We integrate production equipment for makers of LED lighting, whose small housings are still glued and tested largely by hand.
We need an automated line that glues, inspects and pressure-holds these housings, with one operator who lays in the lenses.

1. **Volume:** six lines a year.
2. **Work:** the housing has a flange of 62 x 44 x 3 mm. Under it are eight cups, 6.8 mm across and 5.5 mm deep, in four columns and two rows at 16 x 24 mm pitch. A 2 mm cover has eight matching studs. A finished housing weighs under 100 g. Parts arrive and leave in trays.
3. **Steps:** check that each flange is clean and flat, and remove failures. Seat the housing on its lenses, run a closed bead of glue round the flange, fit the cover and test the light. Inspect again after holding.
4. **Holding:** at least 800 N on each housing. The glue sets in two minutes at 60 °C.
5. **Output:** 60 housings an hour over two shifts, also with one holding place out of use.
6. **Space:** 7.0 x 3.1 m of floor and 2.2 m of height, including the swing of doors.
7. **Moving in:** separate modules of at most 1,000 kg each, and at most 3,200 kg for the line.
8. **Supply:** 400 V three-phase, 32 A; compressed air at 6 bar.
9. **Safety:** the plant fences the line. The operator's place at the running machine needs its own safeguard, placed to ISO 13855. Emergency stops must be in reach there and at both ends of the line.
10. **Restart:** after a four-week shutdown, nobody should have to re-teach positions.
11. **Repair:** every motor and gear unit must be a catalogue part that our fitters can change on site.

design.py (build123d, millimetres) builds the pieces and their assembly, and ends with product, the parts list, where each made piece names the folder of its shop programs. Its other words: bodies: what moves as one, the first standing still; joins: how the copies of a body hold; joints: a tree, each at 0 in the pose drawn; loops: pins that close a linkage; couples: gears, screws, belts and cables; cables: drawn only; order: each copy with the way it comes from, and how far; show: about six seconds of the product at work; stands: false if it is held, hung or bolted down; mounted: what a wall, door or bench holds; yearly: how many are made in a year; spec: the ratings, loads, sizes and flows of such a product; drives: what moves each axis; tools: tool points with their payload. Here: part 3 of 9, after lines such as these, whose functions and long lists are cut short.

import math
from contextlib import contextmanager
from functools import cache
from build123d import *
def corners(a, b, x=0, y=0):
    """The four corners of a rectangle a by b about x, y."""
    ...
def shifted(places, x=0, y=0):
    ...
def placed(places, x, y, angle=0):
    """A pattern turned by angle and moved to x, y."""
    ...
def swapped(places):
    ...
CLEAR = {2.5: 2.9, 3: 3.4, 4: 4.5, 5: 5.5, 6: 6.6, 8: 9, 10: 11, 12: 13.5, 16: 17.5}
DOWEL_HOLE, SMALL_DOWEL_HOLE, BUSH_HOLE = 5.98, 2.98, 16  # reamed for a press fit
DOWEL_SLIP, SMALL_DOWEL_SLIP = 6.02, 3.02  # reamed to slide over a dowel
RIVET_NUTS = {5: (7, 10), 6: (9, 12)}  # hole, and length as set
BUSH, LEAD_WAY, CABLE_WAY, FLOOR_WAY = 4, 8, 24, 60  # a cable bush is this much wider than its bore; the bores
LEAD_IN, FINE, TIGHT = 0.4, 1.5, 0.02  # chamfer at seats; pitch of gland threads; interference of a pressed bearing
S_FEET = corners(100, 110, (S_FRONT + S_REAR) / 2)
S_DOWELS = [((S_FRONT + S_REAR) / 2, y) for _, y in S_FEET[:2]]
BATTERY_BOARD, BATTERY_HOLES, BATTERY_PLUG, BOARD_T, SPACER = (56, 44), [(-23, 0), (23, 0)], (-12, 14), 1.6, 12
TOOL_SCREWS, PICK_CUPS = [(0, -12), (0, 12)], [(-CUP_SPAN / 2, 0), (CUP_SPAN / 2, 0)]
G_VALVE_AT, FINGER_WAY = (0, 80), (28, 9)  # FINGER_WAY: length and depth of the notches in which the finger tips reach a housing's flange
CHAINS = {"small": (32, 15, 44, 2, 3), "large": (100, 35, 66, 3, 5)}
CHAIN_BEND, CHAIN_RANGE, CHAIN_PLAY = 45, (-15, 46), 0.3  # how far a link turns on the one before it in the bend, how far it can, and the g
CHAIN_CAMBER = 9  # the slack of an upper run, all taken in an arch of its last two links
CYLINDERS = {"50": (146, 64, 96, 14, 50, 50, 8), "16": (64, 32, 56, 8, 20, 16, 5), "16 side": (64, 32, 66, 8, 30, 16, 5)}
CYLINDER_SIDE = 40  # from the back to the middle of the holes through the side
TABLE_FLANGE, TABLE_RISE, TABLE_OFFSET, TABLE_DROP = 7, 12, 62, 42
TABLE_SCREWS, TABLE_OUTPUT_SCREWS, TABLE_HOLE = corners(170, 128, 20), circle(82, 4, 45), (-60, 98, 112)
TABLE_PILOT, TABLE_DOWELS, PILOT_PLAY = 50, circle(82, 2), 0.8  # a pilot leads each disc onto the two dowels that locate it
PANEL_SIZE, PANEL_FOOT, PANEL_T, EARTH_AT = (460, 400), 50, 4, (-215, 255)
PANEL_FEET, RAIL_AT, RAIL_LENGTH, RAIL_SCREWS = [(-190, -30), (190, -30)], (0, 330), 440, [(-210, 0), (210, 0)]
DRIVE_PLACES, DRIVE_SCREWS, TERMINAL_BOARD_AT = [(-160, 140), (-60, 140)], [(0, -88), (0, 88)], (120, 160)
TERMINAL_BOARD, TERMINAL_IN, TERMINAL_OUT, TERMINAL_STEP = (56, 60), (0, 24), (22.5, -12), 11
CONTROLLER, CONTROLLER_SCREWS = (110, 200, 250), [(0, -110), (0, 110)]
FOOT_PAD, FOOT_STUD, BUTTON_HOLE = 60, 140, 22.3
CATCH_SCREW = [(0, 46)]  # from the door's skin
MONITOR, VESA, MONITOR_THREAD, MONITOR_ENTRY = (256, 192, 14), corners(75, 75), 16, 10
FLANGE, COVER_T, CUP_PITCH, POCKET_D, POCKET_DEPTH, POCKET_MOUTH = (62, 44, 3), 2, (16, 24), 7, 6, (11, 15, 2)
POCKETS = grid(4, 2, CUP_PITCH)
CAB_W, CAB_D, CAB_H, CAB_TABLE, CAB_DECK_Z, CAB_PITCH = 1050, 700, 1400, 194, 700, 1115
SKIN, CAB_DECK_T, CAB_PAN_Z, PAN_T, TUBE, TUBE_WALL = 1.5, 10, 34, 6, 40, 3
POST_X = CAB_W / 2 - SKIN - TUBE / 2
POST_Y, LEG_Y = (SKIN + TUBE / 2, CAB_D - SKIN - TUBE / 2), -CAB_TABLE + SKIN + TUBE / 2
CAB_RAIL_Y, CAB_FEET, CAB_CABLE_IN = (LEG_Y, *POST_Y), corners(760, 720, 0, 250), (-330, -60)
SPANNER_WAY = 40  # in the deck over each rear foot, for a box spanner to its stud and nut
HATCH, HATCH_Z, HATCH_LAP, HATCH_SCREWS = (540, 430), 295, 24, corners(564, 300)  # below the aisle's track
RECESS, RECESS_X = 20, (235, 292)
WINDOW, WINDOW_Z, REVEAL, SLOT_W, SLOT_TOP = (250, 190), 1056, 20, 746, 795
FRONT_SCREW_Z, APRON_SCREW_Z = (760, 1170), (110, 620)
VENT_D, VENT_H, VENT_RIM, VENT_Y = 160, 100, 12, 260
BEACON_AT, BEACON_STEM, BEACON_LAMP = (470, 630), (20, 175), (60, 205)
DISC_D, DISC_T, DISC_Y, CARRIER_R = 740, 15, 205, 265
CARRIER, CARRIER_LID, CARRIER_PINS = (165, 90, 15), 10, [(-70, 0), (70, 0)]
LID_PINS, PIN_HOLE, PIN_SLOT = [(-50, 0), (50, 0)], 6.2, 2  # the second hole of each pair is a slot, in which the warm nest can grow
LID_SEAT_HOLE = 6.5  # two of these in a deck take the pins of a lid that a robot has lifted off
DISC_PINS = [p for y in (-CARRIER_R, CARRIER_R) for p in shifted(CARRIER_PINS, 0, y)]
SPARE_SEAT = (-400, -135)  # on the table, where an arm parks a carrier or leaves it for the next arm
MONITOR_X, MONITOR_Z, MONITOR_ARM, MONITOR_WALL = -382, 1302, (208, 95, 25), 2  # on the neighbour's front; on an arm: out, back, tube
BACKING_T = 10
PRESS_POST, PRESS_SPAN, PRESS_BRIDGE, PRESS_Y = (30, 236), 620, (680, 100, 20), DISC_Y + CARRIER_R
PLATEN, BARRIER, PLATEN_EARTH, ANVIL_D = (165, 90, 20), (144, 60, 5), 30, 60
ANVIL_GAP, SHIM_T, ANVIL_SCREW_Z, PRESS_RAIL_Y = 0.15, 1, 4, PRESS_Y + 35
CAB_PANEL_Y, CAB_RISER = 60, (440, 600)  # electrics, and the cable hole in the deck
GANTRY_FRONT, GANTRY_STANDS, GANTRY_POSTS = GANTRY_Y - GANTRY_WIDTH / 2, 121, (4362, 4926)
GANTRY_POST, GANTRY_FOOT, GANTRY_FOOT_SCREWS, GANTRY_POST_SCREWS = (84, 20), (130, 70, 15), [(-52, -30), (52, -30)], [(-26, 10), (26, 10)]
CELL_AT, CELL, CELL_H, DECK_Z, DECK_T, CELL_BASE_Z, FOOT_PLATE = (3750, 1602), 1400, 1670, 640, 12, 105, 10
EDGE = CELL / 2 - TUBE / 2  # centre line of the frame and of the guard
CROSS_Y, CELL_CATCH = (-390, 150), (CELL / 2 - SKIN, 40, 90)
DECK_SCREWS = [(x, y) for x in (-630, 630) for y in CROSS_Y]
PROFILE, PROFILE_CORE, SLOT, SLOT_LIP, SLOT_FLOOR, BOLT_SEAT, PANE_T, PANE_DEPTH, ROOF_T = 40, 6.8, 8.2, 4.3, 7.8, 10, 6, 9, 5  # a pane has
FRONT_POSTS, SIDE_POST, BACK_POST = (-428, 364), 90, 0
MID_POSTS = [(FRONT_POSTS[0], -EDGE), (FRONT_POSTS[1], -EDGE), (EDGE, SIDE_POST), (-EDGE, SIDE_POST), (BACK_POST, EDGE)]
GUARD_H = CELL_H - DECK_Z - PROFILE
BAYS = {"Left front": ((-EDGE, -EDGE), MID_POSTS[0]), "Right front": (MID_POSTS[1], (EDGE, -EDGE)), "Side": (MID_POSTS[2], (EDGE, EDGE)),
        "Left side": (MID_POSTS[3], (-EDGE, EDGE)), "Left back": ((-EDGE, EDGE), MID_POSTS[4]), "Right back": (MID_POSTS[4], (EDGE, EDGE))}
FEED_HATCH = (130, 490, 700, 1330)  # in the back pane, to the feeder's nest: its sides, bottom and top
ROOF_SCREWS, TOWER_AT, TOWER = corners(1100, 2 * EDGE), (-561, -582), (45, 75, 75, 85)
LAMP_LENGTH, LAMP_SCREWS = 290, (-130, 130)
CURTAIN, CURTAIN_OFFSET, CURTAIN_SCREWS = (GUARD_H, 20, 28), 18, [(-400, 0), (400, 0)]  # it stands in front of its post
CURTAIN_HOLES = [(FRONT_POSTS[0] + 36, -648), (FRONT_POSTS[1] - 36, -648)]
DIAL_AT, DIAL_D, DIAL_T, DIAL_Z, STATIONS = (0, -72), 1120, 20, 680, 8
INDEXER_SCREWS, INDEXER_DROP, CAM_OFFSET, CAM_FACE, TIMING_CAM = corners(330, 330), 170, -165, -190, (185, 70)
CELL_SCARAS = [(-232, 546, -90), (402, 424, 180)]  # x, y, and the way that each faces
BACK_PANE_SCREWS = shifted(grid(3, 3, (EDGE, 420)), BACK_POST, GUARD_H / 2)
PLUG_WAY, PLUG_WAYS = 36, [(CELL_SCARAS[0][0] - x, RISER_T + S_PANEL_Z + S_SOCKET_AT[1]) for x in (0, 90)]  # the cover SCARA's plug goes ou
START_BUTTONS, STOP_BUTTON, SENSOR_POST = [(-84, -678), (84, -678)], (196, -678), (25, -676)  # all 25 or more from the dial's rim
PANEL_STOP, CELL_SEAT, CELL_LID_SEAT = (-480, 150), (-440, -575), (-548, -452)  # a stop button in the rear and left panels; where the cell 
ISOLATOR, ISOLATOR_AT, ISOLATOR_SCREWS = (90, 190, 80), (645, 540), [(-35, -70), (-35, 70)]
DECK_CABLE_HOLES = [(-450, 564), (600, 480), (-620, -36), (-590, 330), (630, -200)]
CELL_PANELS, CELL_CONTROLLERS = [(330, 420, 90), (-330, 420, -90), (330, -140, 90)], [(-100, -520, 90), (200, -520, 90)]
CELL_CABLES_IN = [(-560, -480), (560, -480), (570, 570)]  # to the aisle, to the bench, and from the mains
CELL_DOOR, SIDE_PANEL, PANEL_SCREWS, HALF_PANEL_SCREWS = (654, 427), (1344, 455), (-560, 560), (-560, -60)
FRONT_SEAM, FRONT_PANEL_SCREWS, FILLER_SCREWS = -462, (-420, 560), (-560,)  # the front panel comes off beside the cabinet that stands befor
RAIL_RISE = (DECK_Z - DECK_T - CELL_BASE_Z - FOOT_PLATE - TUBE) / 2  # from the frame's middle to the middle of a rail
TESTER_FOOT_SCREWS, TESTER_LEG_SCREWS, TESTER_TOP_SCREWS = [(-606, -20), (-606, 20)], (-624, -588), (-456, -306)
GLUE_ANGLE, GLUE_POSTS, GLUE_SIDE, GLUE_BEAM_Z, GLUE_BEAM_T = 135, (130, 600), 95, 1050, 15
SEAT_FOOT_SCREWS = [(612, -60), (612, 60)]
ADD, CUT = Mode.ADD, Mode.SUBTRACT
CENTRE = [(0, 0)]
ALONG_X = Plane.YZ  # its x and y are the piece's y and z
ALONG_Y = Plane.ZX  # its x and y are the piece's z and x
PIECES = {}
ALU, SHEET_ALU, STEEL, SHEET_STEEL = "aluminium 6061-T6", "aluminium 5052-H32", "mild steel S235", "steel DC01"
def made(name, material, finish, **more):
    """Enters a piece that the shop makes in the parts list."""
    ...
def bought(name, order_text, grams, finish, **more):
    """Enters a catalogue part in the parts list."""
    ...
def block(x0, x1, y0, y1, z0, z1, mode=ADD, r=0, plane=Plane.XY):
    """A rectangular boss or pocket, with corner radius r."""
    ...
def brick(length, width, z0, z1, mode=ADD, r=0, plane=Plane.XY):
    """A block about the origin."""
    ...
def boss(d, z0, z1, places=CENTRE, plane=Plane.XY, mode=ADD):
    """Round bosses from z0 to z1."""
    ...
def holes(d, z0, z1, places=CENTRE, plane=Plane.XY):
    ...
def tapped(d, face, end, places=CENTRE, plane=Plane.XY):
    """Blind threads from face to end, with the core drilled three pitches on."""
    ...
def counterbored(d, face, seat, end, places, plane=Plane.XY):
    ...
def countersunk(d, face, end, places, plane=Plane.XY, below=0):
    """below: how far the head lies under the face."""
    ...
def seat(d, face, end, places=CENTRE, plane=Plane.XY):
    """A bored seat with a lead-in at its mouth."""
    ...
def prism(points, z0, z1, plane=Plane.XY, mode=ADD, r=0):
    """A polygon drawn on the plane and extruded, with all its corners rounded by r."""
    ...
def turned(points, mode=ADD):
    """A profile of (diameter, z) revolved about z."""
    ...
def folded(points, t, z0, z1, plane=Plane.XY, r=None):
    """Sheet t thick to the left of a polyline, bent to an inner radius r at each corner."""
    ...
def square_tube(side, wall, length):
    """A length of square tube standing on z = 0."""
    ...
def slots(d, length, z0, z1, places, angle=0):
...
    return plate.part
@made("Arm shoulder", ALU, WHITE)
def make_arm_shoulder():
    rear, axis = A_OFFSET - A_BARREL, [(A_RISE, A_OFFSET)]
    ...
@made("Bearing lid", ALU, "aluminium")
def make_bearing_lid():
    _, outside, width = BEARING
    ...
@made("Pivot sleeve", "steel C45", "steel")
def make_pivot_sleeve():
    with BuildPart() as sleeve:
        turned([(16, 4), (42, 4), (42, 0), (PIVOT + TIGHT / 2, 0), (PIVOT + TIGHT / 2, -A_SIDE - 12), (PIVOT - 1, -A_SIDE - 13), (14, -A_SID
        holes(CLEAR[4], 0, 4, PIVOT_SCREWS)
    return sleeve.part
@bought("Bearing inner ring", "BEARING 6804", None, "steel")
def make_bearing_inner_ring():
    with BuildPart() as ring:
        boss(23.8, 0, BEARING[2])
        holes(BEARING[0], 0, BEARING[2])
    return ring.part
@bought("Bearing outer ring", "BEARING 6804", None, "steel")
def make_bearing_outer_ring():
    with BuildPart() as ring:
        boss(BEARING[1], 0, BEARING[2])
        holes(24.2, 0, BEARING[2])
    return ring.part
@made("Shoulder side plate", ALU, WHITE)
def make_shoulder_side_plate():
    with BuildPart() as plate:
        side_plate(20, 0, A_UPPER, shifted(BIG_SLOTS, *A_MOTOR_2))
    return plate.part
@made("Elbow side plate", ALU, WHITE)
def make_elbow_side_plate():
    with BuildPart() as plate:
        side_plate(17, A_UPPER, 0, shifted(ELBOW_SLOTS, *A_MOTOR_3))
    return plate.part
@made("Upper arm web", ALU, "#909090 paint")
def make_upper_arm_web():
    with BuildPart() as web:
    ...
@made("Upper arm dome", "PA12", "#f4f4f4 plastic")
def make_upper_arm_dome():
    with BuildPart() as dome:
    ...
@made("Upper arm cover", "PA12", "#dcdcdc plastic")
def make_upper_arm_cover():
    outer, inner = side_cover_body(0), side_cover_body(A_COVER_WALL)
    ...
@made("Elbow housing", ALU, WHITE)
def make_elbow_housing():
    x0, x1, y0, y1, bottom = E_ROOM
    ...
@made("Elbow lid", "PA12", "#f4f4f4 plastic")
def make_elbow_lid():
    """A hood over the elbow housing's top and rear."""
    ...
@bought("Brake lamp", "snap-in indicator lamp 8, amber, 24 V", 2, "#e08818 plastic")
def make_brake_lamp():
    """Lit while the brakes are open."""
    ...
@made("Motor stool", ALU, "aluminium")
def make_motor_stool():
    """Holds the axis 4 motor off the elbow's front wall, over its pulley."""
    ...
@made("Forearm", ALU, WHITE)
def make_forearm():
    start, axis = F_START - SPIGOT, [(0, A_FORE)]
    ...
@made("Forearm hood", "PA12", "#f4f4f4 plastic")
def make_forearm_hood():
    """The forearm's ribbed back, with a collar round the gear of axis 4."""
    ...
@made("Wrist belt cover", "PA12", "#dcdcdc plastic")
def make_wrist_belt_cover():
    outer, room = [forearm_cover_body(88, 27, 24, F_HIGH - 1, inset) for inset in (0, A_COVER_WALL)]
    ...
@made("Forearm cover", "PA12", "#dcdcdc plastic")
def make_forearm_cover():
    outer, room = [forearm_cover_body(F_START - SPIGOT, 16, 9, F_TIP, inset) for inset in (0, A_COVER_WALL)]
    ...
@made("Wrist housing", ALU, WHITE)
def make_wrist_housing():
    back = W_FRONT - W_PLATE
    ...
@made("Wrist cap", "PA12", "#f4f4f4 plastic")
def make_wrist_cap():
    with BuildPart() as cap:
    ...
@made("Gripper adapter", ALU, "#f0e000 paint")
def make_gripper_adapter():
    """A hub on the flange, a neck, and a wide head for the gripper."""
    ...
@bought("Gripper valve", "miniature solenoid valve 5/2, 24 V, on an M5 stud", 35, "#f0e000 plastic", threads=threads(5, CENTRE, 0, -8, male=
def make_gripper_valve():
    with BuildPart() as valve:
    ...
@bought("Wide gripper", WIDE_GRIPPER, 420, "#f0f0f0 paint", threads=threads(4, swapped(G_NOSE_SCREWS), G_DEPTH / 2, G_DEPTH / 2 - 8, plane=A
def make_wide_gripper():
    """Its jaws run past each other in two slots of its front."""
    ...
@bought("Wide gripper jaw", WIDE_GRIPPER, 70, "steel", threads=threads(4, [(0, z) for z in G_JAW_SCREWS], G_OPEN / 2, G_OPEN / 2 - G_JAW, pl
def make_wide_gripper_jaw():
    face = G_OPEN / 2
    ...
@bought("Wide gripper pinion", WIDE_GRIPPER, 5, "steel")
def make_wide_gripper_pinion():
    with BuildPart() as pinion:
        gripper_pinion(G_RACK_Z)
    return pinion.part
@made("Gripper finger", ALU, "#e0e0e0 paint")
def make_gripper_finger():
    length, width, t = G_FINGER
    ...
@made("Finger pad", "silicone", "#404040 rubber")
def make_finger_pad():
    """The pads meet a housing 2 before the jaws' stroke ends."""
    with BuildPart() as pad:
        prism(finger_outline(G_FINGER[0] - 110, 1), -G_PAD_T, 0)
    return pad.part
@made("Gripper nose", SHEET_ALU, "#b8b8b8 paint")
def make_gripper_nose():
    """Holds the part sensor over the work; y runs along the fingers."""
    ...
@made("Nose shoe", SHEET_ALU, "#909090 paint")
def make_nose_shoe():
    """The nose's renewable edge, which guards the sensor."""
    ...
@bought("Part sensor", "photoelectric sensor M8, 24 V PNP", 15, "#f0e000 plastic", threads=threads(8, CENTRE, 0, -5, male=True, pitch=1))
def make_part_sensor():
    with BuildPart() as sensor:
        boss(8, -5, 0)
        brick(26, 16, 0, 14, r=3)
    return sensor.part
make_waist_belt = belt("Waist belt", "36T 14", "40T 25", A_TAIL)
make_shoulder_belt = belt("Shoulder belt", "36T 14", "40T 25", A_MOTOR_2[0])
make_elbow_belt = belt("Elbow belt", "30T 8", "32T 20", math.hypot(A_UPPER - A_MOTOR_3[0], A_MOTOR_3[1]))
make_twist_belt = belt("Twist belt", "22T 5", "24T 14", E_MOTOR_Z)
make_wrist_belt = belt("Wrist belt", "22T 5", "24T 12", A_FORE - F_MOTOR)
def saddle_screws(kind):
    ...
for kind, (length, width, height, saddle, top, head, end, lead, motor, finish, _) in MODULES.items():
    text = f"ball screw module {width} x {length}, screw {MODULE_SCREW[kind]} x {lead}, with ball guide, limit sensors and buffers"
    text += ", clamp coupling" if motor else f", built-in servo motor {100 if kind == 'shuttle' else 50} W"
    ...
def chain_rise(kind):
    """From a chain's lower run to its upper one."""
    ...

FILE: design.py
def chain_lead(kind, links, lying):
    """How far a chain's fixed pin lies from its moving one, toward the bend, while so many links lie in the tray."""
    return (links - 1 + 2 * math.cos(math.radians(CHAIN_CAMBER)) - 180 / CHAIN_BEND - 2 * lying) * CHAINS[kind][0]


def chain_screws(kind):
    """In an end bracket, from its pin."""
    pitch, _, width, *_ = CHAINS[kind]
    return [(-pitch / 2, side * width / 4) for side in (-1, 1)]


def chain_cheeks(kind, pin, root, outer):
    """A pair of cheeks from x = root to a round end: the outer ones have the eyes, the inner ones the pins."""
    _, height, width, wall, _ = CHAINS[kind]
    face = width / 2 if outer else width / 2 - wall - CHAIN_PLAY
    for side in (-1, 1):
        block(pin, root, side * (face - wall), side * face, -height / 2, height / 2)
        boss(height, side * (face - wall), side * face, [(0, pin)], ALONG_Y)
        boss(0.4 * height + outer * CHAIN_PLAY, side * (face - wall), side * width / 2, [(0, pin)], ALONG_Y, CUT if outer else ADD)


@cache
def make_chain_link(kind, outer):
    """Inner links, with pins, and outer links, with eyes, take turns. The stops inside their cheeks are left off."""
    pitch, height, width, wall, _ = CHAINS[kind]
    start, inside = height / 2 + CHAIN_PLAY, width / 2 - 2 * wall - CHAIN_PLAY
    with BuildPart() as piece:
        block(start, pitch - start, -width / 2, width / 2, -height / 2, height / 2)
        block(height / 3, pitch - height / 3, CHAIN_PLAY - inside, inside - CHAIN_PLAY, -height / 2, height / 2)
        block(0, pitch, -inside, inside, wall - height / 2, height / 2 - wall, CUT)
        for pin in (0, pitch):
            chain_cheeks(kind, pin, pitch / 2, outer)
    return piece.part

@cache
def make_chain_bracket(kind):
    """Open at the top; it lies behind its eyes."""
    pitch, height, width, wall, screw = CHAINS[kind]
    start, inside = height / 2 + CHAIN_PLAY, width / 2 - 2 * wall - CHAIN_PLAY
    with BuildPart() as bracket:
        block(-0.75 * pitch, -start, -width / 2, width / 2, -height / 2, height / 2)
        block(-0.75 * pitch, 0, -inside, inside, wall - height / 2, height / 2, CUT)
        chain_cheeks(kind, 0, -pitch / 2, True)
        holes(CLEAR[screw], -height / 2, 0, chain_screws(kind))
    return bracket.part


for kind, (pitch, height, width, *_) in CHAINS.items():
    for part in ("inner link", "outer link", "bracket"):
        PIECES[f"Chain {part} {kind}"] = {"bought": f"energy chain {height} x {width}, pitch {pitch}, radius {chain_rise(kind) / 2:.0f}, with end brackets", "grams": round(pitch * height * width / 2600), "finish": "#242424 plastic"}


def cylinder_screws(kind):
    width, depth, *_ = CYLINDERS[kind]
    return [(-width * 0.25, -depth * 0.3), (width * 0.25, depth * 0.3)] if kind != "50" else corners(66, 44)


def rod_screws(kind):
    return CENTRE if kind != "50" else [(-45, 0), (45, 0)]


@cache
def make_cylinder_body(kind):
    """It hangs from its back, z = 0."""
    width, depth, length, _, stroke, bore, screw = CYLINDERS[kind]
    with BuildPart() as body:
        brick(width, depth, -length, 0, r=3)
        holes(bore, -16 - stroke - 10, -16)
        holes(0.4 * bore + 0.1, -length, -16, [(0, 0), (-0.38 * width, 0), (0.38 * width, 0)])
        holes(screw, -12, 0, cylinder_screws(kind))
        if kind == "16 side":
            holes(CLEAR[5], -depth / 2, depth / 2, swapped(shifted(saddle_screws("reach"), 0, -CYLINDER_SIDE)), ALONG_Y)
    return body.part


@cache
def make_cylinder_rod(kind):
    width, depth, length, plate, _, bore, screw = CYLINDERS[kind]
    with BuildPart() as rod:
        brick(width - 2, depth - 4, -length - 2 - plate, -length - 2, r=3)
        if kind == "16 side":
            holes(4, -length - 2 - plate, -length - 2, swapped(TOOL_SCREWS))
        boss(0.4 * bore, -length - 2, -17, [(0, 0), (-0.38 * width, 0), (0.38 * width, 0)])
        boss(bore - 0.1, -26, -16)
        holes(screw, -length - 2 - plate, -length - 2.5, rod_screws(kind))
    return rod.part


for kind, (width, depth, length, plate, stroke, bore, screw) in CYLINDERS.items():
    text = f"guided air cylinder, bore {bore}, stroke {stroke}, with reed switches" + ", vacuum way through its rod" * (kind == "16 side")
    PIECES[f"Cylinder body {kind}"] = {"bought": text, "grams": round(width * depth * length / 480), "finish": "aluminium", "threads": threads(screw, cylinder_screws(kind), 0, -12)}
    PIECES[f"Cylinder rod {kind}"] = {"bought": text, "grams": round(width * depth * plate / 120), "finish": "steel", "threads": threads(screw, rod_screws(kind), -length - 2 - plate, -length - 2.5)}
    if kind == "16 side":
        PIECES[f"Cylinder rod {kind}"]["threads"] += threads(4, swapped(TOOL_SCREWS), -length - 2 - plate, -length - 2)

ROTARY = "hollow rotary table, planetary reducer 50:1, crossed-roller bearing, clamp hub, home sensor"


@bought("Rotary table", ROTARY, 2300, "#505050 paint", threads=threads(5, shifted(motor_screws(60), TABLE_OFFSET), -TABLE_DROP, -TABLE_DROP + 10))
def make_rotary_table():
    x0, x1, width = TABLE_HOLE
    with BuildPart() as case:
        block(-76, 116, -75, 75, 0, TABLE_FLANGE, r=10)
        block(x0 + 2, x1 - 2, -width / 2 + 2, width / 2 - 2, -TABLE_DROP, 0, r=10)
        holes(96.1, -4, TABLE_FLANGE)
        holes(102.1, -20.1, -3.9)
        holes(50, -TABLE_DROP, 0)
        holes(22, -TABLE_DROP, -3.9, [(TABLE_OFFSET, 0)])
        holes(50, -TABLE_DROP, -TABLE_DROP + 3, [(TABLE_OFFSET, 0)])
        holes(5, -TABLE_DROP, -TABLE_DROP + 10, shifted(motor_screws(60), TABLE_OFFSET))
        countersunk(6, TABLE_FLANGE, 0, TABLE_SCREWS)
    return case.part


@bought("Rotary table output", ROTARY, 900, "steel", threads=threads(6, TABLE_OUTPUT_SCREWS, TABLE_RISE, -2))
def make_rotary_table_output():
    with BuildPart() as ring:
        turned([(44, -20), (102, -20), (102, -4), (96, -4), (96, TABLE_RISE), (TABLE_PILOT - PILOT_PLAY, TABLE_RISE), (TABLE_PILOT - PILOT_PLAY, TABLE_RISE + 3), (TABLE_PILOT - 3, TABLE_RISE + 4), (44, TABLE_RISE + 4)])
        holes(6, -2, TABLE_RISE, TABLE_OUTPUT_SCREWS)
        holes(DOWEL_HOLE, -2, TABLE_RISE, TABLE_DOWELS)
    return ring.part


@bought("Rotary table pinion", ROTARY, 40, "steel")
def make_rotary_table_pinion():
    with BuildPart() as pinion:
        boss(21.8, 6, TABLE_DROP - 4)
        keyed(14, 6, 31, CUT)
    return pinion.part


def rotary_table_seat(top, bottom, x, y, angle):
    """The opening and threads for a rotary table in a deck."""
    block(TABLE_HOLE[0], TABLE_HOLE[1], -TABLE_HOLE[2] / 2, TABLE_HOLE[2] / 2, bottom, top, CUT, r=10, plane=Plane(Pos(x, y) * Rot(0, 0, angle)))
    holes(6, bottom, top, placed(TABLE_SCREWS, x, y, angle))


def disc_hub(t, turn=0):
    """Where a disc t thick is centred, clocked and screwed on a rotary table."""
    holes(TABLE_PILOT, 0, t)
    holes(DOWEL_SLIP, 0, t, placed(TABLE_DOWELS, 0, 0, turn))
    countersunk(6, t, 0, TABLE_OUTPUT_SCREWS)


# ======== Electrics and fittings ========
EARTH_WIRE = "green yellow plastic"


@made("Electrics plate", "galvanised steel DX51D", "zinc steel")
def make_electrics_plate():
    """Stands on its flange; its face is y = 0."""
    width, height = PANEL_SIZE
    with BuildPart() as plate:
        folded([(-PANEL_FOOT, 0), (PANEL_T, 0), (PANEL_T, height)], PANEL_T, -width / 2, width / 2, ALONG_X)
        holes(CLEAR[6], 0, PANEL_T, PANEL_FEET)
        holes(4, 0, PANEL_T, swapped(shifted(RAIL_SCREWS, *RAIL_AT) + [p for at in DRIVE_PLACES for p in shifted(DRIVE_SCREWS, *at)] + [EARTH_AT]), ALONG_Y)
        countersunk(3, PANEL_T, 0, swapped(shifted(BATTERY_HOLES, *TERMINAL_BOARD_AT)), ALONG_Y)
    return plate.part


@made("Terminal board", "FR4", "green plastic")
def make_terminal_board():
    """Switches a valve and a beacon from the remote I/O, and shows their state."""
    with BuildPart() as board:
        brick(*TERMINAL_BOARD, 0, BOARD_T)
        holes(3.2, 0, BOARD_T, BATTERY_HOLES)
    return board.part


@bought("Mounting rail", "top-hat rail TS 35 x 7.5, 440 long", 150, "zinc steel")
def make_mounting_rail():
    with BuildPart() as rail:
        block(-RAIL_LENGTH / 2, RAIL_LENGTH / 2, -13.5, 13.5, 0, 7.5)
        block(-RAIL_LENGTH / 2, RAIL_LENGTH / 2, -17.5, 17.5, 6.5, 7.5)
        block(-RAIL_LENGTH / 2, RAIL_LENGTH / 2, -12.5, 12.5, 1, 7.5, CUT)
        holes(CLEAR[4], 0, 1, RAIL_SCREWS)
    return rail.part


RAIL_DEVICES = {}


def rail_device(name, text, grams, finish, width, depth):
    """Enters a device that clips on the rail, and gives the function that draws it."""
    RAIL_DEVICES[name] = width, depth

    @bought(name, text + ", with rail clip", grams, finish)
    def make_device():
        with BuildPart() as device:
            brick(width, 90, 4.5, depth - 18)
            brick(width, 45, depth - 18, depth)
            brick(width, 35.1, 6.45, 7.5, CUT)
            brick(width, 33.6, 4.5, 6.45, CUT)
            for side in (-1, 1):
                block(-width, width, side * 18.8, side * 21, 4.5, 16, CUT)
            holes(5, depth - 22, depth - 18, corners(width / 2, 70))
        return device.part
    return make_device


make_breaker = rail_device("Breaker", "circuit breaker, two poles, 10 A", 220, "#e8e8e8 plastic", 36, 76)
make_main_switch = rail_device("Main switch", "main switch with breaker, four poles, 400 V 32 A", 450, "#e8e8e8 plastic", 72, 76)
make_branch_breaker = rail_device("Branch breaker", "residual-current breaker 230 V 10 A, 30 mA, for drives", 120, "#e8e8e8 plastic", 18, 76)
make_motor_breaker = rail_device("Motor breaker", "motor circuit breaker, three poles, 400 V 4 A", 280, "#e8e8e8 plastic", 45, 90)
make_power_supply = rail_device("Power supply", "power supply 230 V to 24 V 10 A", 700, "aluminium", 62, 115)
make_remote_io = rail_device("Remote IO", "fieldbus I/O module 24 V, 16 in, 16 out", 200, "#606870 plastic", 54, 76)
make_valve_terminal = rail_device("Valve terminal", "solenoid valve terminal 24 V with filter, regulator, dump valve and vacuum ejectors", 500, "#3c6ca0 plastic", 80, 70)
make_plc = rail_device("PLC", "motion PLC 24 V with fieldbus master", 450, "#404850 plastic", 110, 82)
make_safety_relay = rail_device("Safety relay", "two-channel safety relay 24 V, two zones", 190, "#e0c000 plastic", 24, 112)
make_contactor = rail_device("Contactor", "contactor 400 V 40 A, coil 24 V", 420, "#505050 plastic", 46, 96)


def drive_case():
    brick(80, 160, 0, 150, r=2)
    brick(40, 190, 0, 3, r=3)
    holes(CLEAR[4], 0, 3, DRIVE_SCREWS)
    for x in range(-32, -7, 8):
        block(x - 1.5, x + 1.5, -80, 80, 20, 150, CUT)
    for y in (-50, -10, 30):
        block(8, 32, y, y + 26, 150, 160)


@bought("Servo drive", "servo drive, up to four axes, 230 V, 400 W each, safe torque off, brake outputs", 1900, "#30343c plastic")
def make_servo_drive():
    with BuildPart() as case:
        drive_case()
    return case.part


@bought("Inverter", "inverter 400 V 0.75 kW with brake output and safe torque off", 1500, "#506058 plastic")
def make_inverter():
    with BuildPart() as case:
        drive_case()
    return case.part


@bought("Robot controller", "robot controller 230 V 1.5 kW with 48 V and 24 V power supply, six servo drives, safe torque off", 5500, "#d0d0c8 paint")
def make_robot_controller():
    width, length, height = CONTROLLER
    with BuildPart() as case:
        brick(width, length, 0, height, r=4)
        brick(40, length + 40, 0, 3, r=4)
        holes(CLEAR[6], 0, 3, CONTROLLER_SCREWS)
        boss(30, height, height + 14, [(0, -60), (0, 60)])
        for z in range(40, 200, 30):
            block(-40, 40, -length / 2, -length / 2 + 3, z, z + 8, CUT)
    return case.part


@bought("Levelling foot", "levelling foot M16 x 140, pad 60, with a hexagon at each end", 330, "#484848 paint", threads=threads(16, CENTRE, 26, FOOT_STUD - 10, male=True))
def make_levelling_foot():
    with BuildPart() as foot:
        turned([(0, 0), (FOOT_PAD, 0), (FOOT_PAD, 6), (26, 16), (16, 16), (16, FOOT_STUD - 10), (0, FOOT_STUD - 10)])
        hexagon(10, FOOT_STUD - 10, FOOT_STUD)
        hexagon(20, 16, 26)
    return foot.part


@bought("Lock nut", "ISO4035 M16", None, "zinc steel")
def make_lock_nut():
    with BuildPart() as nut:
        hexagon(24, 0, 8)
        holes(16, 0, 8)
    return nut.part


def dowel(length, d=6):
    with BuildPart() as pin:
        turned([(0, 0), (0.8 * d, 0), (d, 0.1 * d), (d, length - 0.1 * d), (0.8 * d, length), (0, length)])
    return pin.part


@bought("Short dowel", "ISO2338 6x20", None, "steel")
def make_short_dowel():
    return dowel(20)


@bought("Long dowel", "ISO2338 6x45", None, "steel")
def make_long_dowel():
    return dowel(45)


@bought("Small dowel", "ISO2338 3x14", None, "steel")
def make_small_dowel():
    return dowel(14, 3)


@bought("Locating pin", "hardened and ground dowel pin 6 m6 x 20, with taper nose", 4, "steel", material="steel")
def make_locating_pin():
    with BuildPart() as pin:
        turned([(0, -10), (4.8, -10), (6, -9.4), (6, 6), (2.5, 10), (0, 10)])
    return pin.part


@bought("Monitor", "flat touch monitor 12 inch, 24 V, VESA 75 and support arm entry M16 x 1.5", 1100, "#0c0c0c plastic", threads=threads(4, VESA, 0, 9) + threads(MONITOR_THREAD, CENTRE, 0, MONITOR_ENTRY, pitch=FINE))
def make_monitor():
    width, height, depth = MONITOR
    with BuildPart() as monitor:
        brick(width, height, 0, depth, r=8)
        brick(width - 20, height - 20, depth - 0.5, depth, CUT)
        holes(4, 0, 9, VESA)
        holes(MONITOR_THREAD, 0, MONITOR_ENTRY)
    return monitor.part


@bought("Monitor nipple", "steel weld nipple M16 x 1.5, shank 21, bore 8", 40, "steel", material=STEEL, threads=threads(MONITOR_THREAD, CENTRE, 0, 9, male=True, pitch=FINE))
def make_monitor_nipple():
    """In the end of a monitor's arm."""
    shank = MONITOR_ARM[2] - 2 * MONITOR_WALL
    with BuildPart() as nipple:
        turned([(LEAD_WAY, -14), (shank, -14), (shank, 0), (MONITOR_THREAD, 0), (MONITOR_THREAD, 9), (LEAD_WAY, 9)])
    return nipple.part


HINGE = "weld-on flag hinge 60, pin 6"


def hinge_pin(hand):
    with BuildPart() as half:
        boss(10, -30, 0)
        boss(6, 0, 22)
        block(-20 * hand, 0, 2, 5, -30, -1)
    return half.part


def hinge_barrel(hand):
    with BuildPart() as half:
        boss(10, 0, 30)
        block(0, 20 * hand, 2, 5, 1, 30)
        holes(6.1, 0, 24)
    return half.part


@bought("Hinge pin", HINGE + ", right-hand", 30, "steel", material="steel")
def make_hinge_pin():
    return hinge_pin(1)


@bought("Hinge barrel", HINGE + ", right-hand", 22, "steel", material="steel")
def make_hinge_barrel():
    return hinge_barrel(1)


@bought("Left hinge pin", HINGE + ", left-hand", 30, "steel", material="steel")
def make_left_hinge_pin():
    return hinge_pin(-1)


@bought("Left hinge barrel", HINGE + ", left-hand", 22, "steel", material="steel")
def make_left_hinge_barrel():
    return hinge_barrel(-1)


@bought("Door catch", "magnetic door catch, 40 N", 20, "black plastic")
def make_door_catch():
    """Its magnet reaches over the door's flange to the skin at y = 0."""
    with BuildPart() as catch:
        block(-20, 20, 22, 56, 0, 4)
        block(-20, 20, 22, 32, 0, 50)
        block(-20, 20, 0, 32, 30, 50)
        holes(CLEAR[5], 0, 4, CATCH_SCREW)
    return catch.part


@bought("Earth stud", "weld-on earth stud M5 with nut and lock washer", 5, "steel", material="steel")
def make_earth_stud():
    with BuildPart() as stud:
        boss(12, 0, 2)
        boss(5, 2, 10)
        hexagon(8, 4, 8)
    return stud.part


# ======== Holding cabinet ========
BEIGE, ROOF_WHITE, BLUE = "#c4c496 paint", "#fafaf4 paint", "#5656b4 paint"
FRONT_LINE = [(-RECESS_X[1], 0), (-RECESS_X[0], RECESS), (RECESS_X[0], RECESS), (RECESS_X[1], 0)]


@made("Cabinet shell", SHEET_STEEL, BEIGE)
def make_cabinet_shell():
    half = CAB_W / 2
    with BuildPart() as shell:
        folded([(half, -CAB_TABLE), (half, CAB_D), (-half, CAB_D), (-half, -CAB_TABLE)], SKIN, 4, CAB_H - SKIN)
        block(-half, half, -CAB_TABLE, 0, CAB_DECK_Z, CAB_H, CUT)
        holes(LEAD_WAY + BUSH, half - SKIN, half, [(MONITOR_ARM[1], MONITOR_Z)], ALONG_X)
    return shell.part


@made("Cabinet roof", SHEET_STEEL, ROOF_WHITE)
def make_cabinet_roof():
    half = CAB_W / 2
    with BuildPart() as roof:
        prism([(-half, 0), *FRONT_LINE, (half, 0), (half, CAB_D), (-half, CAB_D)], -SKIN, 0)
        holes(VENT_D - 2 * VENT_RIM, -SKIN, 0, [(0, VENT_Y)])
        holes(16.2, -SKIN, 0, [BEACON_AT])
    return roof.part


def cabinet_front(monitor):
    half = CAB_W / 2 - SKIN - 0.5
    with BuildPart() as front:
        folded([(-half, 0), *FRONT_LINE, (half, 0)], SKIN, CAB_DECK_Z + 1, CAB_H - SKIN - 0.5)
        block(-SLOT_W / 2, SLOT_W / 2, -1, 2 * RECESS, CAB_DECK_Z, SLOT_TOP, CUT)
        block(-WINDOW[0] / 2, WINDOW[0] / 2, 0, 2 * RECESS, WINDOW_Z - WINDOW[1] / 2, WINDOW_Z + WINDOW[1] / 2, CUT)
        holes(CLEAR[5], 0, SKIN, [(z, x) for z in FRONT_SCREW_Z for x in (-POST_X, POST_X)], ALONG_Y)
        if monitor:
            holes(CLEAR[4], 0, SKIN, swapped(shifted(VESA, MONITOR_X, MONITOR_Z)), ALONG_Y)
            holes(12, 0, SKIN, [(MONITOR_Z, MONITOR_X)], ALONG_Y)
    return front.part


@made("Cabinet front", SHEET_STEEL, BLUE)
def make_cabinet_front():
    return cabinet_front(False)


@made("Monitor front", SHEET_STEEL, BLUE)
def make_monitor_front():
    return cabinet_front(True)


@made("Cabinet apron", SHEET_STEEL, BEIGE)
def make_cabinet_apron():
    """Closes the electrics toward the aisle."""
    with BuildPart() as apron:
        block(-CAB_W / 2 + 2, CAB_W / 2 - 2, 30, CAB_DECK_Z, 0, SKIN)
        holes(CLEAR[5], 0, SKIN, [(x, z) for z in APRON_SCREW_Z for x in (-POST_X, POST_X)])
        block(-HATCH[0] / 2, HATCH[0] / 2, HATCH_Z - HATCH[1] / 2, HATCH_Z + HATCH[1] / 2, 0, SKIN, CUT, r=10)
        holes(RIVET_NUTS[5][0], 0, SKIN, shifted(HATCH_SCREWS, 0, HATCH_Z))
    return apron.part


@made("Service hatch", SHEET_STEEL, BEIGE)
def make_service_hatch():
    """The breaker, drive and valves stand right behind it."""
    with BuildPart() as hatch:
        brick(HATCH[0] + 2 * HATCH_LAP, HATCH[1] + 2 * HATCH_LAP, 0, SKIN, r=6)
        holes(CLEAR[5], 0, SKIN, HATCH_SCREWS)
    return hatch.part


@made("Window frame", "acrylic", "#e8e8d0 plastic")
def make_window_frame():
    with BuildPart() as frame:
        brick(WINDOW[0] + 40, WINDOW[1] + 40, 0, REVEAL, r=5)
        brick(*WINDOW, 0, REVEAL, CUT)
    return frame.part


@made("Window pane", "acrylic", "#b4b48c plastic")
def make_window_pane():
    with BuildPart() as pane:
        brick(WINDOW[0] + 40, WINDOW[1] + 40, 0, 5, r=5)
    return pane.part


@made("Cabinet post", STEEL, BEIGE)
def make_cabinet_post():
    with BuildPart() as post:
        square_tube(TUBE, TUBE_WALL, CAB_H - SKIN - CAB_PAN_Z - PAN_T)
        holes(RIVET_NUTS[5][0], -TUBE / 2, 0, [(z - CAB_PAN_Z - PAN_T, 0) for z in FRONT_SCREW_Z], ALONG_Y)
    return post.part


@made("Cabinet leg", STEEL, BEIGE)
def make_cabinet_leg():
    with BuildPart() as leg:
        square_tube(TUBE, TUBE_WALL, CAB_DECK_Z - CAB_DECK_T - CAB_PAN_Z - PAN_T)
        holes(RIVET_NUTS[5][0], -TUBE / 2, 0, [(z - CAB_PAN_Z - PAN_T, 0) for z in APRON_SCREW_Z], ALONG_Y)
    return leg.part


def frame_tube(length, nuts_at=(), d=5):
    """Frame tube along z, with holes for rivet nuts in its +y wall."""
    with BuildPart() as tube:
        square_tube(TUBE, TUBE_WALL, length)
        if nuts_at:
            holes(RIVET_NUTS[d][0], 0, TUBE / 2, [(z, 0) for z in nuts_at], ALONG_Y)
    return tube.part


@made("Cabinet rail", STEEL, BEIGE)
def make_cabinet_rail():
    return frame_tube(2 * POST_X - TUBE)


@made("Cabinet floor", STEEL, BEIGE)
def make_cabinet_floor():
    with BuildPart() as pan:
        block(-CAB_W / 2 + SKIN, CAB_W / 2 - SKIN, -CAB_TABLE + SKIN, CAB_D - SKIN, 0, PAN_T, r=6)
        holes(16, 0, PAN_T, CAB_FEET)
        holes(6, 0, PAN_T, shifted(PANEL_FEET, 0, CAB_PANEL_Y))
        holes(CABLE_WAY + BUSH, 0, PAN_T, [CAB_CABLE_IN])
    return pan.part


@made("Cabinet deck", STEEL, ROOF_WHITE)
def make_cabinet_deck():
    half = CAB_W / 2 - SKIN
    with BuildPart() as deck:
        block(-half, half, -CAB_TABLE + SKIN, CAB_D - SKIN, -CAB_DECK_T, 0)
        for x in (-POST_X, POST_X):
            for y in POST_Y:
                block(x - TUBE / 2 - 0.5, x + TUBE / 2 + 0.5, y - TUBE / 2 - 0.5, y + TUBE / 2 + 0.5, -CAB_DECK_T, 0, CUT)
        rotary_table_seat(0, -CAB_DECK_T, 0, DISC_Y, 0)
        countersunk(10, -CAB_DECK_T, 0, [(-PRESS_SPAN / 2, PRESS_Y), (PRESS_SPAN / 2, PRESS_Y)])
        holes(6, -CAB_DECK_T, 0, [(0, PRESS_Y)])
        holes(CABLE_WAY + BUSH, -CAB_DECK_T, 0, [CAB_RISER])
        holes(SPANNER_WAY, -CAB_DECK_T, 0, CAB_FEET[1::2])
        holes(DOWEL_HOLE, -CAB_DECK_T, 0, shifted(CARRIER_PINS, *SPARE_SEAT))
    return deck.part


@made("Vent collar", SHEET_STEEL, BEIGE)
def make_vent_collar():
    with BuildPart() as collar:
        boss(VENT_D, 0, VENT_H - SKIN)
        holes(VENT_D - 2 * SKIN, 0, VENT_H)
    return collar.part


@made("Vent rim", SHEET_STEEL, ROOF_WHITE)
def make_vent_rim():
    with BuildPart() as rim:
        boss(VENT_D, 0, SKIN)
        holes(VENT_D - 2 * VENT_RIM, 0, SKIN)
    return rim.part


BEACON = "signal beacon 24 V 2 W, red, on a stem with M16 end"


@bought("Beacon stem", BEACON, 70, BEIGE, threads=threads(16, CENTRE, 0, -16, male=True))
def make_beacon_stem():
    d, height = BEACON_STEM
    with BuildPart() as stem:
        turned([(10, -16), (16, -16), (16, 0), (d, 0), (d, height), (10, height)])
    return stem.part


@bought("Beacon lamp", BEACON, 220, "#d00808 plastic")
def make_beacon_lamp():
    d, height = BEACON_LAMP
    with BuildPart() as lamp:
        boss(d, 0, height - 6)
        fillet(lamp.edges().group_by(Axis.Z)[-1], 18)
        boss(20, height - 8, height)
        holes(d - 8, 4, height - 30)
        holes(10, 0, 4)
    return lamp.part


@made("Table disc", ALU, "#f00808 paint")
def make_table_disc():
    with BuildPart() as disc:
        boss(DISC_D, 0, DISC_T)
        disc_hub(DISC_T)
        holes(DOWEL_HOLE, 0, DISC_T, DISC_PINS)
    return disc.part


def housing_pockets(top, places=POCKETS, depth=POCKET_DEPTH):
    seat(POCKET_D, top, top - depth, places)

def finger_ways(top, out):
    """A notch at each long side of a housing's flange, for an arm's finger tips."""
    length, depth = FINGER_WAY
    for side in (-1, 1):
        block(-length / 2, length / 2, side * (FLANGE[1] / 2 - 0.5), side * out, top - depth, top, CUT, r=3.5)


def wide_pockets(top, depth):
    """The pockets of the dial's nests, each in an oblong mouth."""
    length, width, step = POCKET_MOUTH
    for x, y in POCKETS:
        block(x - length / 2, x + length / 2, y - width / 2, y + width / 2, top - step, top, CUT, r=3)
    housing_pockets(top - step, depth=depth - step)


@made("Carrier nest", "acetal (POM)", "#e8e8e0 plastic")
def make_carrier_nest():
    length, width, t = CARRIER
    with BuildPart() as nest:
        brick(length, width, 0, t, r=3)
        housing_pockets(t)
        finger_ways(t, FLANGE[1] / 2 + 14)
        holes(PIN_HOLE, 0, t, [CARRIER_PINS[0], LID_PINS[0]])
        slots(PIN_HOLE, PIN_SLOT, 0, t, [CARRIER_PINS[1], LID_PINS[1]])
    return nest.part


@made("Carrier lid", ALU, "#f8f8f8 paint")
def make_carrier_lid():
    length, width, _ = CARRIER
    with BuildPart() as lid:
        brick(length, width, 0, CARRIER_LID, r=3)
        holes(DOWEL_HOLE, 0, CARRIER_LID, LID_PINS)
    return lid.part


@made("Press post", "steel C45", "zinc steel")
def make_press_post():
    d, height = PRESS_POST
    with BuildPart() as post:
        boss(d, 0, height)
        tapped(10, 0, 28)
        tapped(10, height, height - 28)
    return post.part


@made("Press bridge", STEEL, "#606060 paint")
def make_press_bridge():
    length, width, t = PRESS_BRIDGE
    with BuildPart() as bridge:
        brick(length, width, 0, t, r=10)
        countersunk(10, t, 0, [(-PRESS_SPAN / 2, 0), (PRESS_SPAN / 2, 0)])
        countersunk(8, t, 0, cylinder_screws("50"))
    return bridge.part


@made("Platen", ALU, "aluminium")
def make_platen():
    length, width, t = PLATEN
    with BuildPart() as platen:
        brick(length, width, -t, 0, r=3)
        counterbored(8, -t, -t + 9, 0, rod_screws("50"))
        holes(10, width / 2, width / 2 - 10, [(-t / 2, 0)], ALONG_Y)
        holes(8.5, width / 2 - 10, width / 2 - 64, [(-t / 2, 0)], ALONG_Y)
        tapped(4, width / 2, width / 2 - 10, [(-t / 2, PLATEN_EARTH)], ALONG_Y)
    return platen.part


@made("Heat barrier", "bakelite", "#70482c plastic")
def make_heat_barrier():
    """Keeps the platen's heat off the cylinder."""
    length, width, t = BARRIER
    with BuildPart() as barrier:
        brick(length, width, -t, 0, r=3)
        holes(CLEAR[8], -t, 0, rod_screws("50"))
    return barrier.part


@bought("Heater", "screw-in cartridge heater 230 V 150 W with thermostat, thermal fuse and 1 A fuse", 35, "steel", threads=threads(10, CENTRE, 0, -8, male=True))
def make_heater():
    with BuildPart() as heater:
        turned([(0, -60), (8.4, -60), (8.4, -8), (10, -8), (10, 0), (0, 0)])
        hexagon(14, 0, 8)
    return heater.part


@made("Anvil", "steel C45", "blackened steel")
def make_anvil():
    """Stands just under the disc and takes the press's force off the table's bearing."""
    top = TABLE_RISE - ANVIL_GAP
    with BuildPart() as anvil:
        turned([(0, SHIM_T), (ANVIL_D, SHIM_T), (ANVIL_D, top - 1), (ANVIL_D - 2, top), (0, top)])
        counterbored(6, top, ANVIL_SCREW_Z, 0, CENTRE)
    return anvil.part


@bought("Anvil shim", "laminated shim 60 x 6.6, 1.5 thick, peels in layers of 0.05", 22, "steel")
def make_anvil_shim():
    """Peeled until the anvil has its gap."""
    with BuildPart() as shim:
        boss(ANVIL_D, 0, SHIM_T)
        holes(CLEAR[6], 0, SHIM_T)
    return shim.part


def arm_tube(length):
    """Monitor arm tube along z, mitred at its top toward +x."""
    side = MONITOR_ARM[2]
    with BuildPart() as tube:
        square_tube(side, MONITOR_WALL, length + side / 2)
        split(bisect_by=Plane((0, 0, length), z_dir=(1, 0, 1)), keep=Keep.BOTTOM)
    return tube.part


@made("Monitor arm", STEEL, BEIGE)
def make_monitor_arm():
    return arm_tube(MONITOR_ARM[0] - 3)


@made("Monitor stub", STEEL, BEIGE)
def make_monitor_stub():
    return arm_tube(MONITOR_ARM[1])


@made("Monitor plate", STEEL, BEIGE)
def make_monitor_plate():
    """The foot of a monitor's arm, on the cabinet's side."""
    with BuildPart() as plate:
        brick(60, 60, 0, 3, r=6)
        holes(LEAD_WAY + BUSH, 0, 3)
    return plate.part


@made("Monitor backing", STEEL, BEIGE)
def make_monitor_backing():
    """Behind the thin shell, it leads a pull on the monitor's arm into the front post."""
    with BuildPart() as plate:
        block(SKIN + TUBE - MONITOR_ARM[1], 50, -50, 50, 0, BACKING_T, r=2)
        holes(LEAD_WAY + BUSH, 0, BACKING_T)
    return plate.part


# ======== Dial cell ========
NAVY, PANEL_BLUE, GREEN, PINK, BLACK_ANODISED = "#3444a8 paint", "#8080b0 paint", "#28f028 paint", "#d87878 paint", "#383838 paint"


@made("Cell leg", STEEL, NAVY)
def make_cell_leg():
    foot = CELL_BASE_Z + FOOT_PLATE
    return frame_tube(DECK_Z - DECK_T - foot, [ISOLATOR_AT[1] + z - foot for _, z in ISOLATOR_SCREWS])


@made("Cell rail", STEEL, NAVY)
def make_cell_rail():
    return frame_tube(2 * EDGE - TUBE, [EDGE - TUBE / 2 + x for x in {*PANEL_SCREWS, *HALF_PANEL_SCREWS, *FRONT_PANEL_SCREWS}])


@made("Cell button rail", STEEL, NAVY)
def make_cell_button_rail():
    """The upper front rail, through which the buttons' contact blocks hang."""
    with BuildPart() as rail:
        square_tube(TUBE, TUBE_WALL, 2 * EDGE - TUBE)
        holes(RIVET_NUTS[5][0], 0, TUBE / 2, [(EDGE - TUBE / 2 + x, 0) for x in FRONT_PANEL_SCREWS + FILLER_SCREWS], ALONG_Y)
        holes(23, -TUBE / 2, TUBE / 2, [(-EDGE - y, EDGE - TUBE / 2 + x) for x, y in START_BUTTONS + [STOP_BUTTON]], ALONG_X)
    return rail.part


@made("Cell cross rail", STEEL, NAVY)
def make_cell_cross_rail():
    return frame_tube(2 * EDGE - TUBE, [EDGE - TUBE / 2 + x for x, _ in DECK_SCREWS[::2]], 6)


@made("Foot plate", STEEL, NAVY)
def make_foot_plate():
    with BuildPart() as plate:
        brick(TUBE, TUBE, 0, FOOT_PLATE, r=2 * TUBE_WALL)
        holes(16, 0, FOOT_PLATE)
    return plate.part


@made("Cell floor", STEEL, NAVY)
def make_cell_floor():
    with BuildPart() as pan:
        brick(2 * EDGE - TUBE + 30, 2 * EDGE - TUBE + 30, 0, PAN_T)
        for x, y in corners(2 * EDGE, 2 * EDGE):
            block(x - 21, x + 21, y - 21, y + 21, 0, PAN_T, CUT)
        holes(6, 0, PAN_T, [p for at in CELL_PANELS for p in placed(PANEL_FEET, *at)] + [p for at in CELL_CONTROLLERS for p in placed(CONTROLLER_SCREWS, *at)])
        holes(5, 0, PAN_T, placed(CATCH_SCREW, *CELL_CATCH))
        holes(FLOOR_WAY + BUSH, 0, PAN_T, CELL_CABLES_IN)
    return pan.part


def cover_panel(x0, x1, screws):
    """Lies on the outside of the rails; its y = 0 is the middle of the frame's height."""
    block(x0, x1, -SIDE_PANEL[1] / 2 - 16, SIDE_PANEL[1] / 2 + 16, 0, SKIN, r=3)
    holes(CLEAR[5], 0, SKIN, [(x, side * RAIL_RISE) for x in screws for side in (-1, 1)])


@made("Cell panel", SHEET_STEEL, PANEL_BLUE)
def make_cell_panel():
    with BuildPart() as panel:
        cover_panel(-SIDE_PANEL[0] / 2, SIDE_PANEL[0] / 2, PANEL_SCREWS)
        holes(BUTTON_HOLE, 0, SKIN, [PANEL_STOP])
    return panel.part


@made("Cell front panel", SHEET_STEEL, PANEL_BLUE)
def make_cell_front_panel():
    with BuildPart() as panel:
        cover_panel(FRONT_SEAM + 1, SIDE_PANEL[0] / 2, FRONT_PANEL_SCREWS)
    return panel.part


@made("Cell filler", SHEET_STEEL, PANEL_BLUE)
def make_cell_filler():
    with BuildPart() as panel:
        cover_panel(-SIDE_PANEL[0] / 2, FRONT_SEAM - 1, FILLER_SCREWS)
    return panel.part


@made("Cell half panel", SHEET_STEEL, PANEL_BLUE)
def make_cell_half_panel():
    with BuildPart() as panel:
        cover_panel(-SIDE_PANEL[0] / 2, -4, HALF_PANEL_SCREWS)
    return panel.part


def door_leaf(width, height, handle):
    """Hinged at x = 0, its outside at y = 0."""
    folded([(22, height / 2), (0, height / 2), (0, -height / 2), (22, -height / 2)], SKIN, 2, width + 2, ALONG_X)
    block(handle[1] - 35, handle[1] + 35, handle[0] - 11, handle[0] + 11, 0, SKIN, CUT, r=3, plane=ALONG_Y)


@made("Cell door", SHEET_STEEL, PANEL_BLUE)
def make_cell_door():
    with BuildPart() as door:
        door_leaf(CELL_DOOR[0], CELL_DOOR[1], (CELL_DOOR[0] - 40, 60))
    return door.part


@bought("Door handle", "snap-in recessed pull 22 x 70", 14, "#c8c8c8 plastic")
def make_door_handle():
    with BuildPart() as handle:
        brick(30, 80, 0, 2, r=4)
        brick(21.9, 69.9, -16, 0, r=3)
        brick(22.9, 30, -SKIN - 1.55, -SKIN - 0.05)
        brick(19, 66, -14.5, 2, CUT, r=2)
    return handle.part


def bay_line(bay):
    """The middle of a bay, its direction, and its clear width."""
    (x0, y0), (x1, y1) = BAYS[bay]
    return (x0 + x1) / 2, (y0 + y1) / 2, 0 if y0 == y1 else 90, abs(x1 - x0 + y1 - y0) - PROFILE


def sill_screws(width):
    return [(-width / 2 + 60, 0), (width / 2 - 60, 0)]


def about_dial(places, angle=0):
    return placed(places, *DIAL_AT, angle)


@made("Cell deck", STEEL, GREEN)
def make_cell_deck():
    with BuildPart() as deck:
        brick(CELL, CELL, -DECK_T, 0, r=3)
        holes(310, -DECK_T, 0, [DIAL_AT])
        holes(BUTTON_HOLE, -DECK_T, 0, START_BUTTONS + [STOP_BUTTON])
        holes(DOWEL_HOLE, -DECK_T, 0, [p for at in CELL_SCARAS for p in placed(S_DOWELS, *at)] + shifted(CARRIER_PINS, *CELL_SEAT))
        holes(CABLE_WAY + BUSH, -DECK_T, 0, DECK_CABLE_HOLES)
        holes(LEAD_WAY + BUSH, -DECK_T, 0, CURTAIN_HOLES)
        countersunk(10, 0, -DECK_T, about_dial(INDEXER_SCREWS))
        countersunk(6, 0, -DECK_T, DECK_SCREWS)
        countersunk(8, -DECK_T, 0, corners(2 * EDGE, 2 * EDGE) + MID_POSTS + about_dial([(GLUE_POSTS[1], GLUE_SIDE)], GLUE_ANGLE))
        holes(8, -DECK_T, 0, [p for bay in BAYS for p in placed(sill_screws(bay_line(bay)[3]), *bay_line(bay)[:3])])
        holes(8, -DECK_T, 0, shifted(GANTRY_FOOT_SCREWS, GANTRY_POSTS[0] - CELL_AT[0], GANTRY_FRONT - CELL_AT[1]))
        holes(6, -DECK_T, 0, [p for at in CELL_SCARAS for p in placed(S_FEET, *at)] + about_dial(at_cheeks(TESTER_FOOT_SCREWS) + SEAT_FOOT_SCREWS) + [SENSOR_POST])
        holes(LID_SEAT_HOLE, -DECK_T, 0, shifted(LID_PINS, *CELL_LID_SEAT))
    return deck.part


def profile_outline():
    """T-slot profile 40 x 40 with 8 slots."""
    half, mouth = PROFILE / 2, SLOT / 2
    side = [(half - 2, -half), (half, -half + 2), (half, -mouth), (half - SLOT_LIP, -mouth), (half - SLOT_LIP, -10), (half - 7, -10), (SLOT_FLOOR, -4.8), (SLOT_FLOOR, 4.8), (half - 7, 10), (half - SLOT_LIP, 10), (half - SLOT_LIP, mouth), (half, mouth)]
    return [p for angle in range(0, 360, 90) for p in placed(side, 0, 0, angle)]


def profile(length, ends=(True, True)):
    """A length of it along z, with M8 threads in its ends."""
    prism(profile_outline(), 0, length)
    holes(PROFILE_CORE, 0, length)
    for wanted, face, end in zip(ends, (0, length), (26, length - 26)):
        if wanted:
            holes(8, face, end)


def cross_bolt_holes(places):
    """For countersunk screws that come from +y and bear in the slot's floor."""
    countersunk(8, BOLT_SEAT + 1, -PROFILE / 2, [(z, 0) for z in places], ALONG_Y, 1)
    holes(20.5, BOLT_SEAT + 1, PROFILE / 2, [(z, 0) for z in places], ALONG_Y)


def core_threads(places, d=6, plane=ALONG_Y):
    holes(d, -8, 8, [(z, 0) if plane is ALONG_Y else (0, z) for z in places], plane)


@made("Guard post", "aluminium 6063-T6", BLACK_ANODISED)
def make_guard_post():
    with BuildPart() as post:
        profile(GUARD_H)
    return post.part


def top_rail(post_places, bracket_places=()):
    """z runs along it from one corner cube, +y is up and +x inward."""
    start = EDGE - PROFILE / 2
    with BuildPart() as rail:
        profile(2 * start)
        if post_places:
            cross_bolt_holes([start + v for v in post_places])
        if bracket_places:
            core_threads([start + v for v in bracket_places], plane=ALONG_X)
    return rail.part


BRACKET_X = (FRONT_POSTS[0] + PROFILE, FRONT_POSTS[1] - PROFILE)  # the screws of the roof bars' brackets


@bought("Slot nut", "T-slot nut M6 for 8 slots, with spring ball", 10, "zinc steel", threads=threads(6, CENTRE, -1, -10))
def make_slot_nut():
    """z = 0 is the profile's face."""
    with BuildPart() as nut:
        brick(22, 13, -10, -SLOT_LIP)
        brick(22, 7.8, -SLOT_LIP, -1)
        holes(6, -10, -1)
    return nut.part


@made("Guard front rail", "aluminium 6063-T6", BLACK_ANODISED)
def make_guard_front_rail():
    return top_rail(FRONT_POSTS, BRACKET_X)


@made("Guard back rail", "aluminium 6063-T6", BLACK_ANODISED)
def make_guard_back_rail():
    return top_rail([BACK_POST], BRACKET_X)


@made("Guard side rail", "aluminium 6063-T6", BLACK_ANODISED)
def make_guard_side_rail():
    return top_rail([SIDE_POST])


@made("Roof bar", "aluminium 6063-T6", BLACK_ANODISED)
def make_roof_bar():
    start = EDGE - PROFILE / 2
    with BuildPart() as bar:
        profile(2 * start, (False, False))
        core_threads([PROFILE / 2, 2 * start - PROFILE / 2], plane=ALONG_X)
        core_threads([start + v for v in LAMP_SCREWS])
    return bar.part


def sill(bay):
    width = bay_line(bay)[3]
    with BuildPart() as bar:
        profile(width, (False, False))
        cross_bolt_holes([width / 2 + x for x, _ in sill_screws(width)])
    return bar.part


def pane(bay):
    """It stands on the floor of the sill's slot, and is notched for the sill's screws."""
    clear, foot = bay_line(bay)[3], PROFILE / 2 + SLOT_FLOOR
    width, height = clear + 2 * PANE_DEPTH, GUARD_H + PANE_DEPTH - foot
    with BuildPart() as sheet:
        block(-width / 2, width / 2, 0, height, -PANE_T / 2, PANE_T / 2)
        for x, y in corners(width, height, 0, height / 2):
            block(x - 14, x + 14, y - 14, y + 14, -PANE_T, PANE_T, CUT, r=2)
        for x, _ in sill_screws(clear):
            block(x - 10, x + 10, -6, 6, -PANE_T, PANE_T, CUT, r=2)
    return sheet.part


@bought("Glazing channel", "rubber glazing channel for a 6 pane in an 8 slot, 990 long", 70, "black rubber", material="rubber")
def make_glazing_channel():
    """Takes up the pane's tolerance and its growth. x runs from the post's face into its slot, where two wings lie behind the lips."""
    half, back = SLOT / 2, PROFILE / 2 - SLOT_FLOOR
    side = [(PANE_DEPTH, PANE_T / 2 - TIGHT), (1, PANE_T / 2 - TIGHT), (0, half - 0.5), (0, half), (SLOT_LIP, half), (SLOT_LIP, half + 3), (SLOT_LIP + 2, half + 3), (SLOT_LIP + 2, half), (back, half)]
    with BuildPart() as channel:
        prism(side + [(x, -y) for x, y in side[::-1]], 0, GUARD_H)
    return channel.part


@made("Left front sill", "aluminium 6063-T6", BLACK_ANODISED)
def make_left_front_sill():
    return sill("Left front")


@made("Right front sill", "aluminium 6063-T6", BLACK_ANODISED)
def make_right_front_sill():
    return sill("Right front")


@made("Side sill", "aluminium 6063-T6", BLACK_ANODISED)
def make_side_sill():
    return sill("Side")


@made("Back sill", "aluminium 6063-T6", BLACK_ANODISED)
def make_back_sill():
    return sill("Left back")


@made("Left front pane", "acrylic", "clear")
def make_left_front_pane():
    return pane("Left front")


@made("Right front pane", "acrylic", "clear")
def make_right_front_pane():
    return pane("Right front")


@made("Side pane", "acrylic", "clear")
def make_side_pane():
    return pane("Side")


@made("Back pane", "acrylic", "clear")
def make_back_pane():
    """Lies outside the posts, clear of the load SCARA's elbow. y runs up from the deck."""
    left, right, low, high = FEED_HATCH
    with BuildPart() as sheet:
        block(-CELL / 2, CELL / 2, 10, GUARD_H + PROFILE - 10, -PANE_T, 0, r=3)
        block(left, right, low - DECK_Z, high - DECK_Z, -PANE_T, 0, CUT, r=6)
        holes(8, -PANE_T, 0, BACK_PANE_SCREWS)
        holes(PLUG_WAY, -PANE_T, 0, PLUG_WAYS)
    return sheet.part


@made("Guard roof", "acrylic", "clear #40e0e0")
def make_guard_roof():
    with BuildPart() as roof:
        brick(CELL, CELL, 0, ROOF_T, r=3)
        holes(8, 0, ROOF_T, ROOF_SCREWS)
        holes(16.5, 0, ROOF_T, [TOWER_AT])
    return roof.part


@bought("Corner cube", "three-way corner connector for 40 profile", 60, BLACK_ANODISED)
def make_corner_cube():
    """Its three closed faces look along -x, -y and -z."""
    half = PROFILE / 2
    with BuildPart() as cube:
        brick(PROFILE, PROFILE, -half, half)
        brick(28, 28, -14, 14, CUT)
        for plane in (Plane.XY, ALONG_X, ALONG_Y):
            holes(CLEAR[8], -half, 0, plane=plane)
            holes(18, 0, half, plane=plane)
    return cube.part


@bought("Corner bracket", "cast corner bracket 36 for 40 profile", 28, BLACK_ANODISED)
def make_corner_bracket():
    with BuildPart() as bracket:
        prism([(0, 0), (36, 0), (36, 5), (5, 36), (0, 36)], -14, 14)
        block(5, 40, 5, 40, -11, 11, CUT)
        holes(CLEAR[6], 0, 5, [(20, 0)], ALONG_X)
        holes(CLEAR[6], 0, 5, [(0, 20)], ALONG_Y)
    return bracket.part


@bought("Roof lamp", "LED bar lamp 24 V 6 W, 290 long", 180, "#b8a8e0 plastic")
def make_roof_lamp():
    with BuildPart() as lamp:
        brick(26, LAMP_LENGTH, -4, 0)
        brick(26, LAMP_LENGTH - 50, -24, -4, r=5)
        holes(CLEAR[6], -4, 0, [(0, y) for y in LAMP_SCREWS])
    return lamp.part


@bought("Light curtain", "safety light curtain 24 V, 990 long with no blind ends, resolution 14, sender or receiver", 620, BLACK_ANODISED)
def make_light_curtain():
    """A pair watches the operator's opening from the deck to the top rail."""
    length, width, depth = CURTAIN
    with BuildPart() as bar:
        block(-length / 2, length / 2, CURTAIN_OFFSET - width / 2, CURTAIN_OFFSET + width / 2, 0, depth)
        for x, _ in CURTAIN_SCREWS:
            block(x - 12, x + 12, -10, CURTAIN_OFFSET, 0, 4, r=3)
        holes(CLEAR[6], 0, 4, CURTAIN_SCREWS)
    return bar.part


TOWER_LIGHT = "signal tower 24 V 4 W, red, yellow and green, with M16 stud"
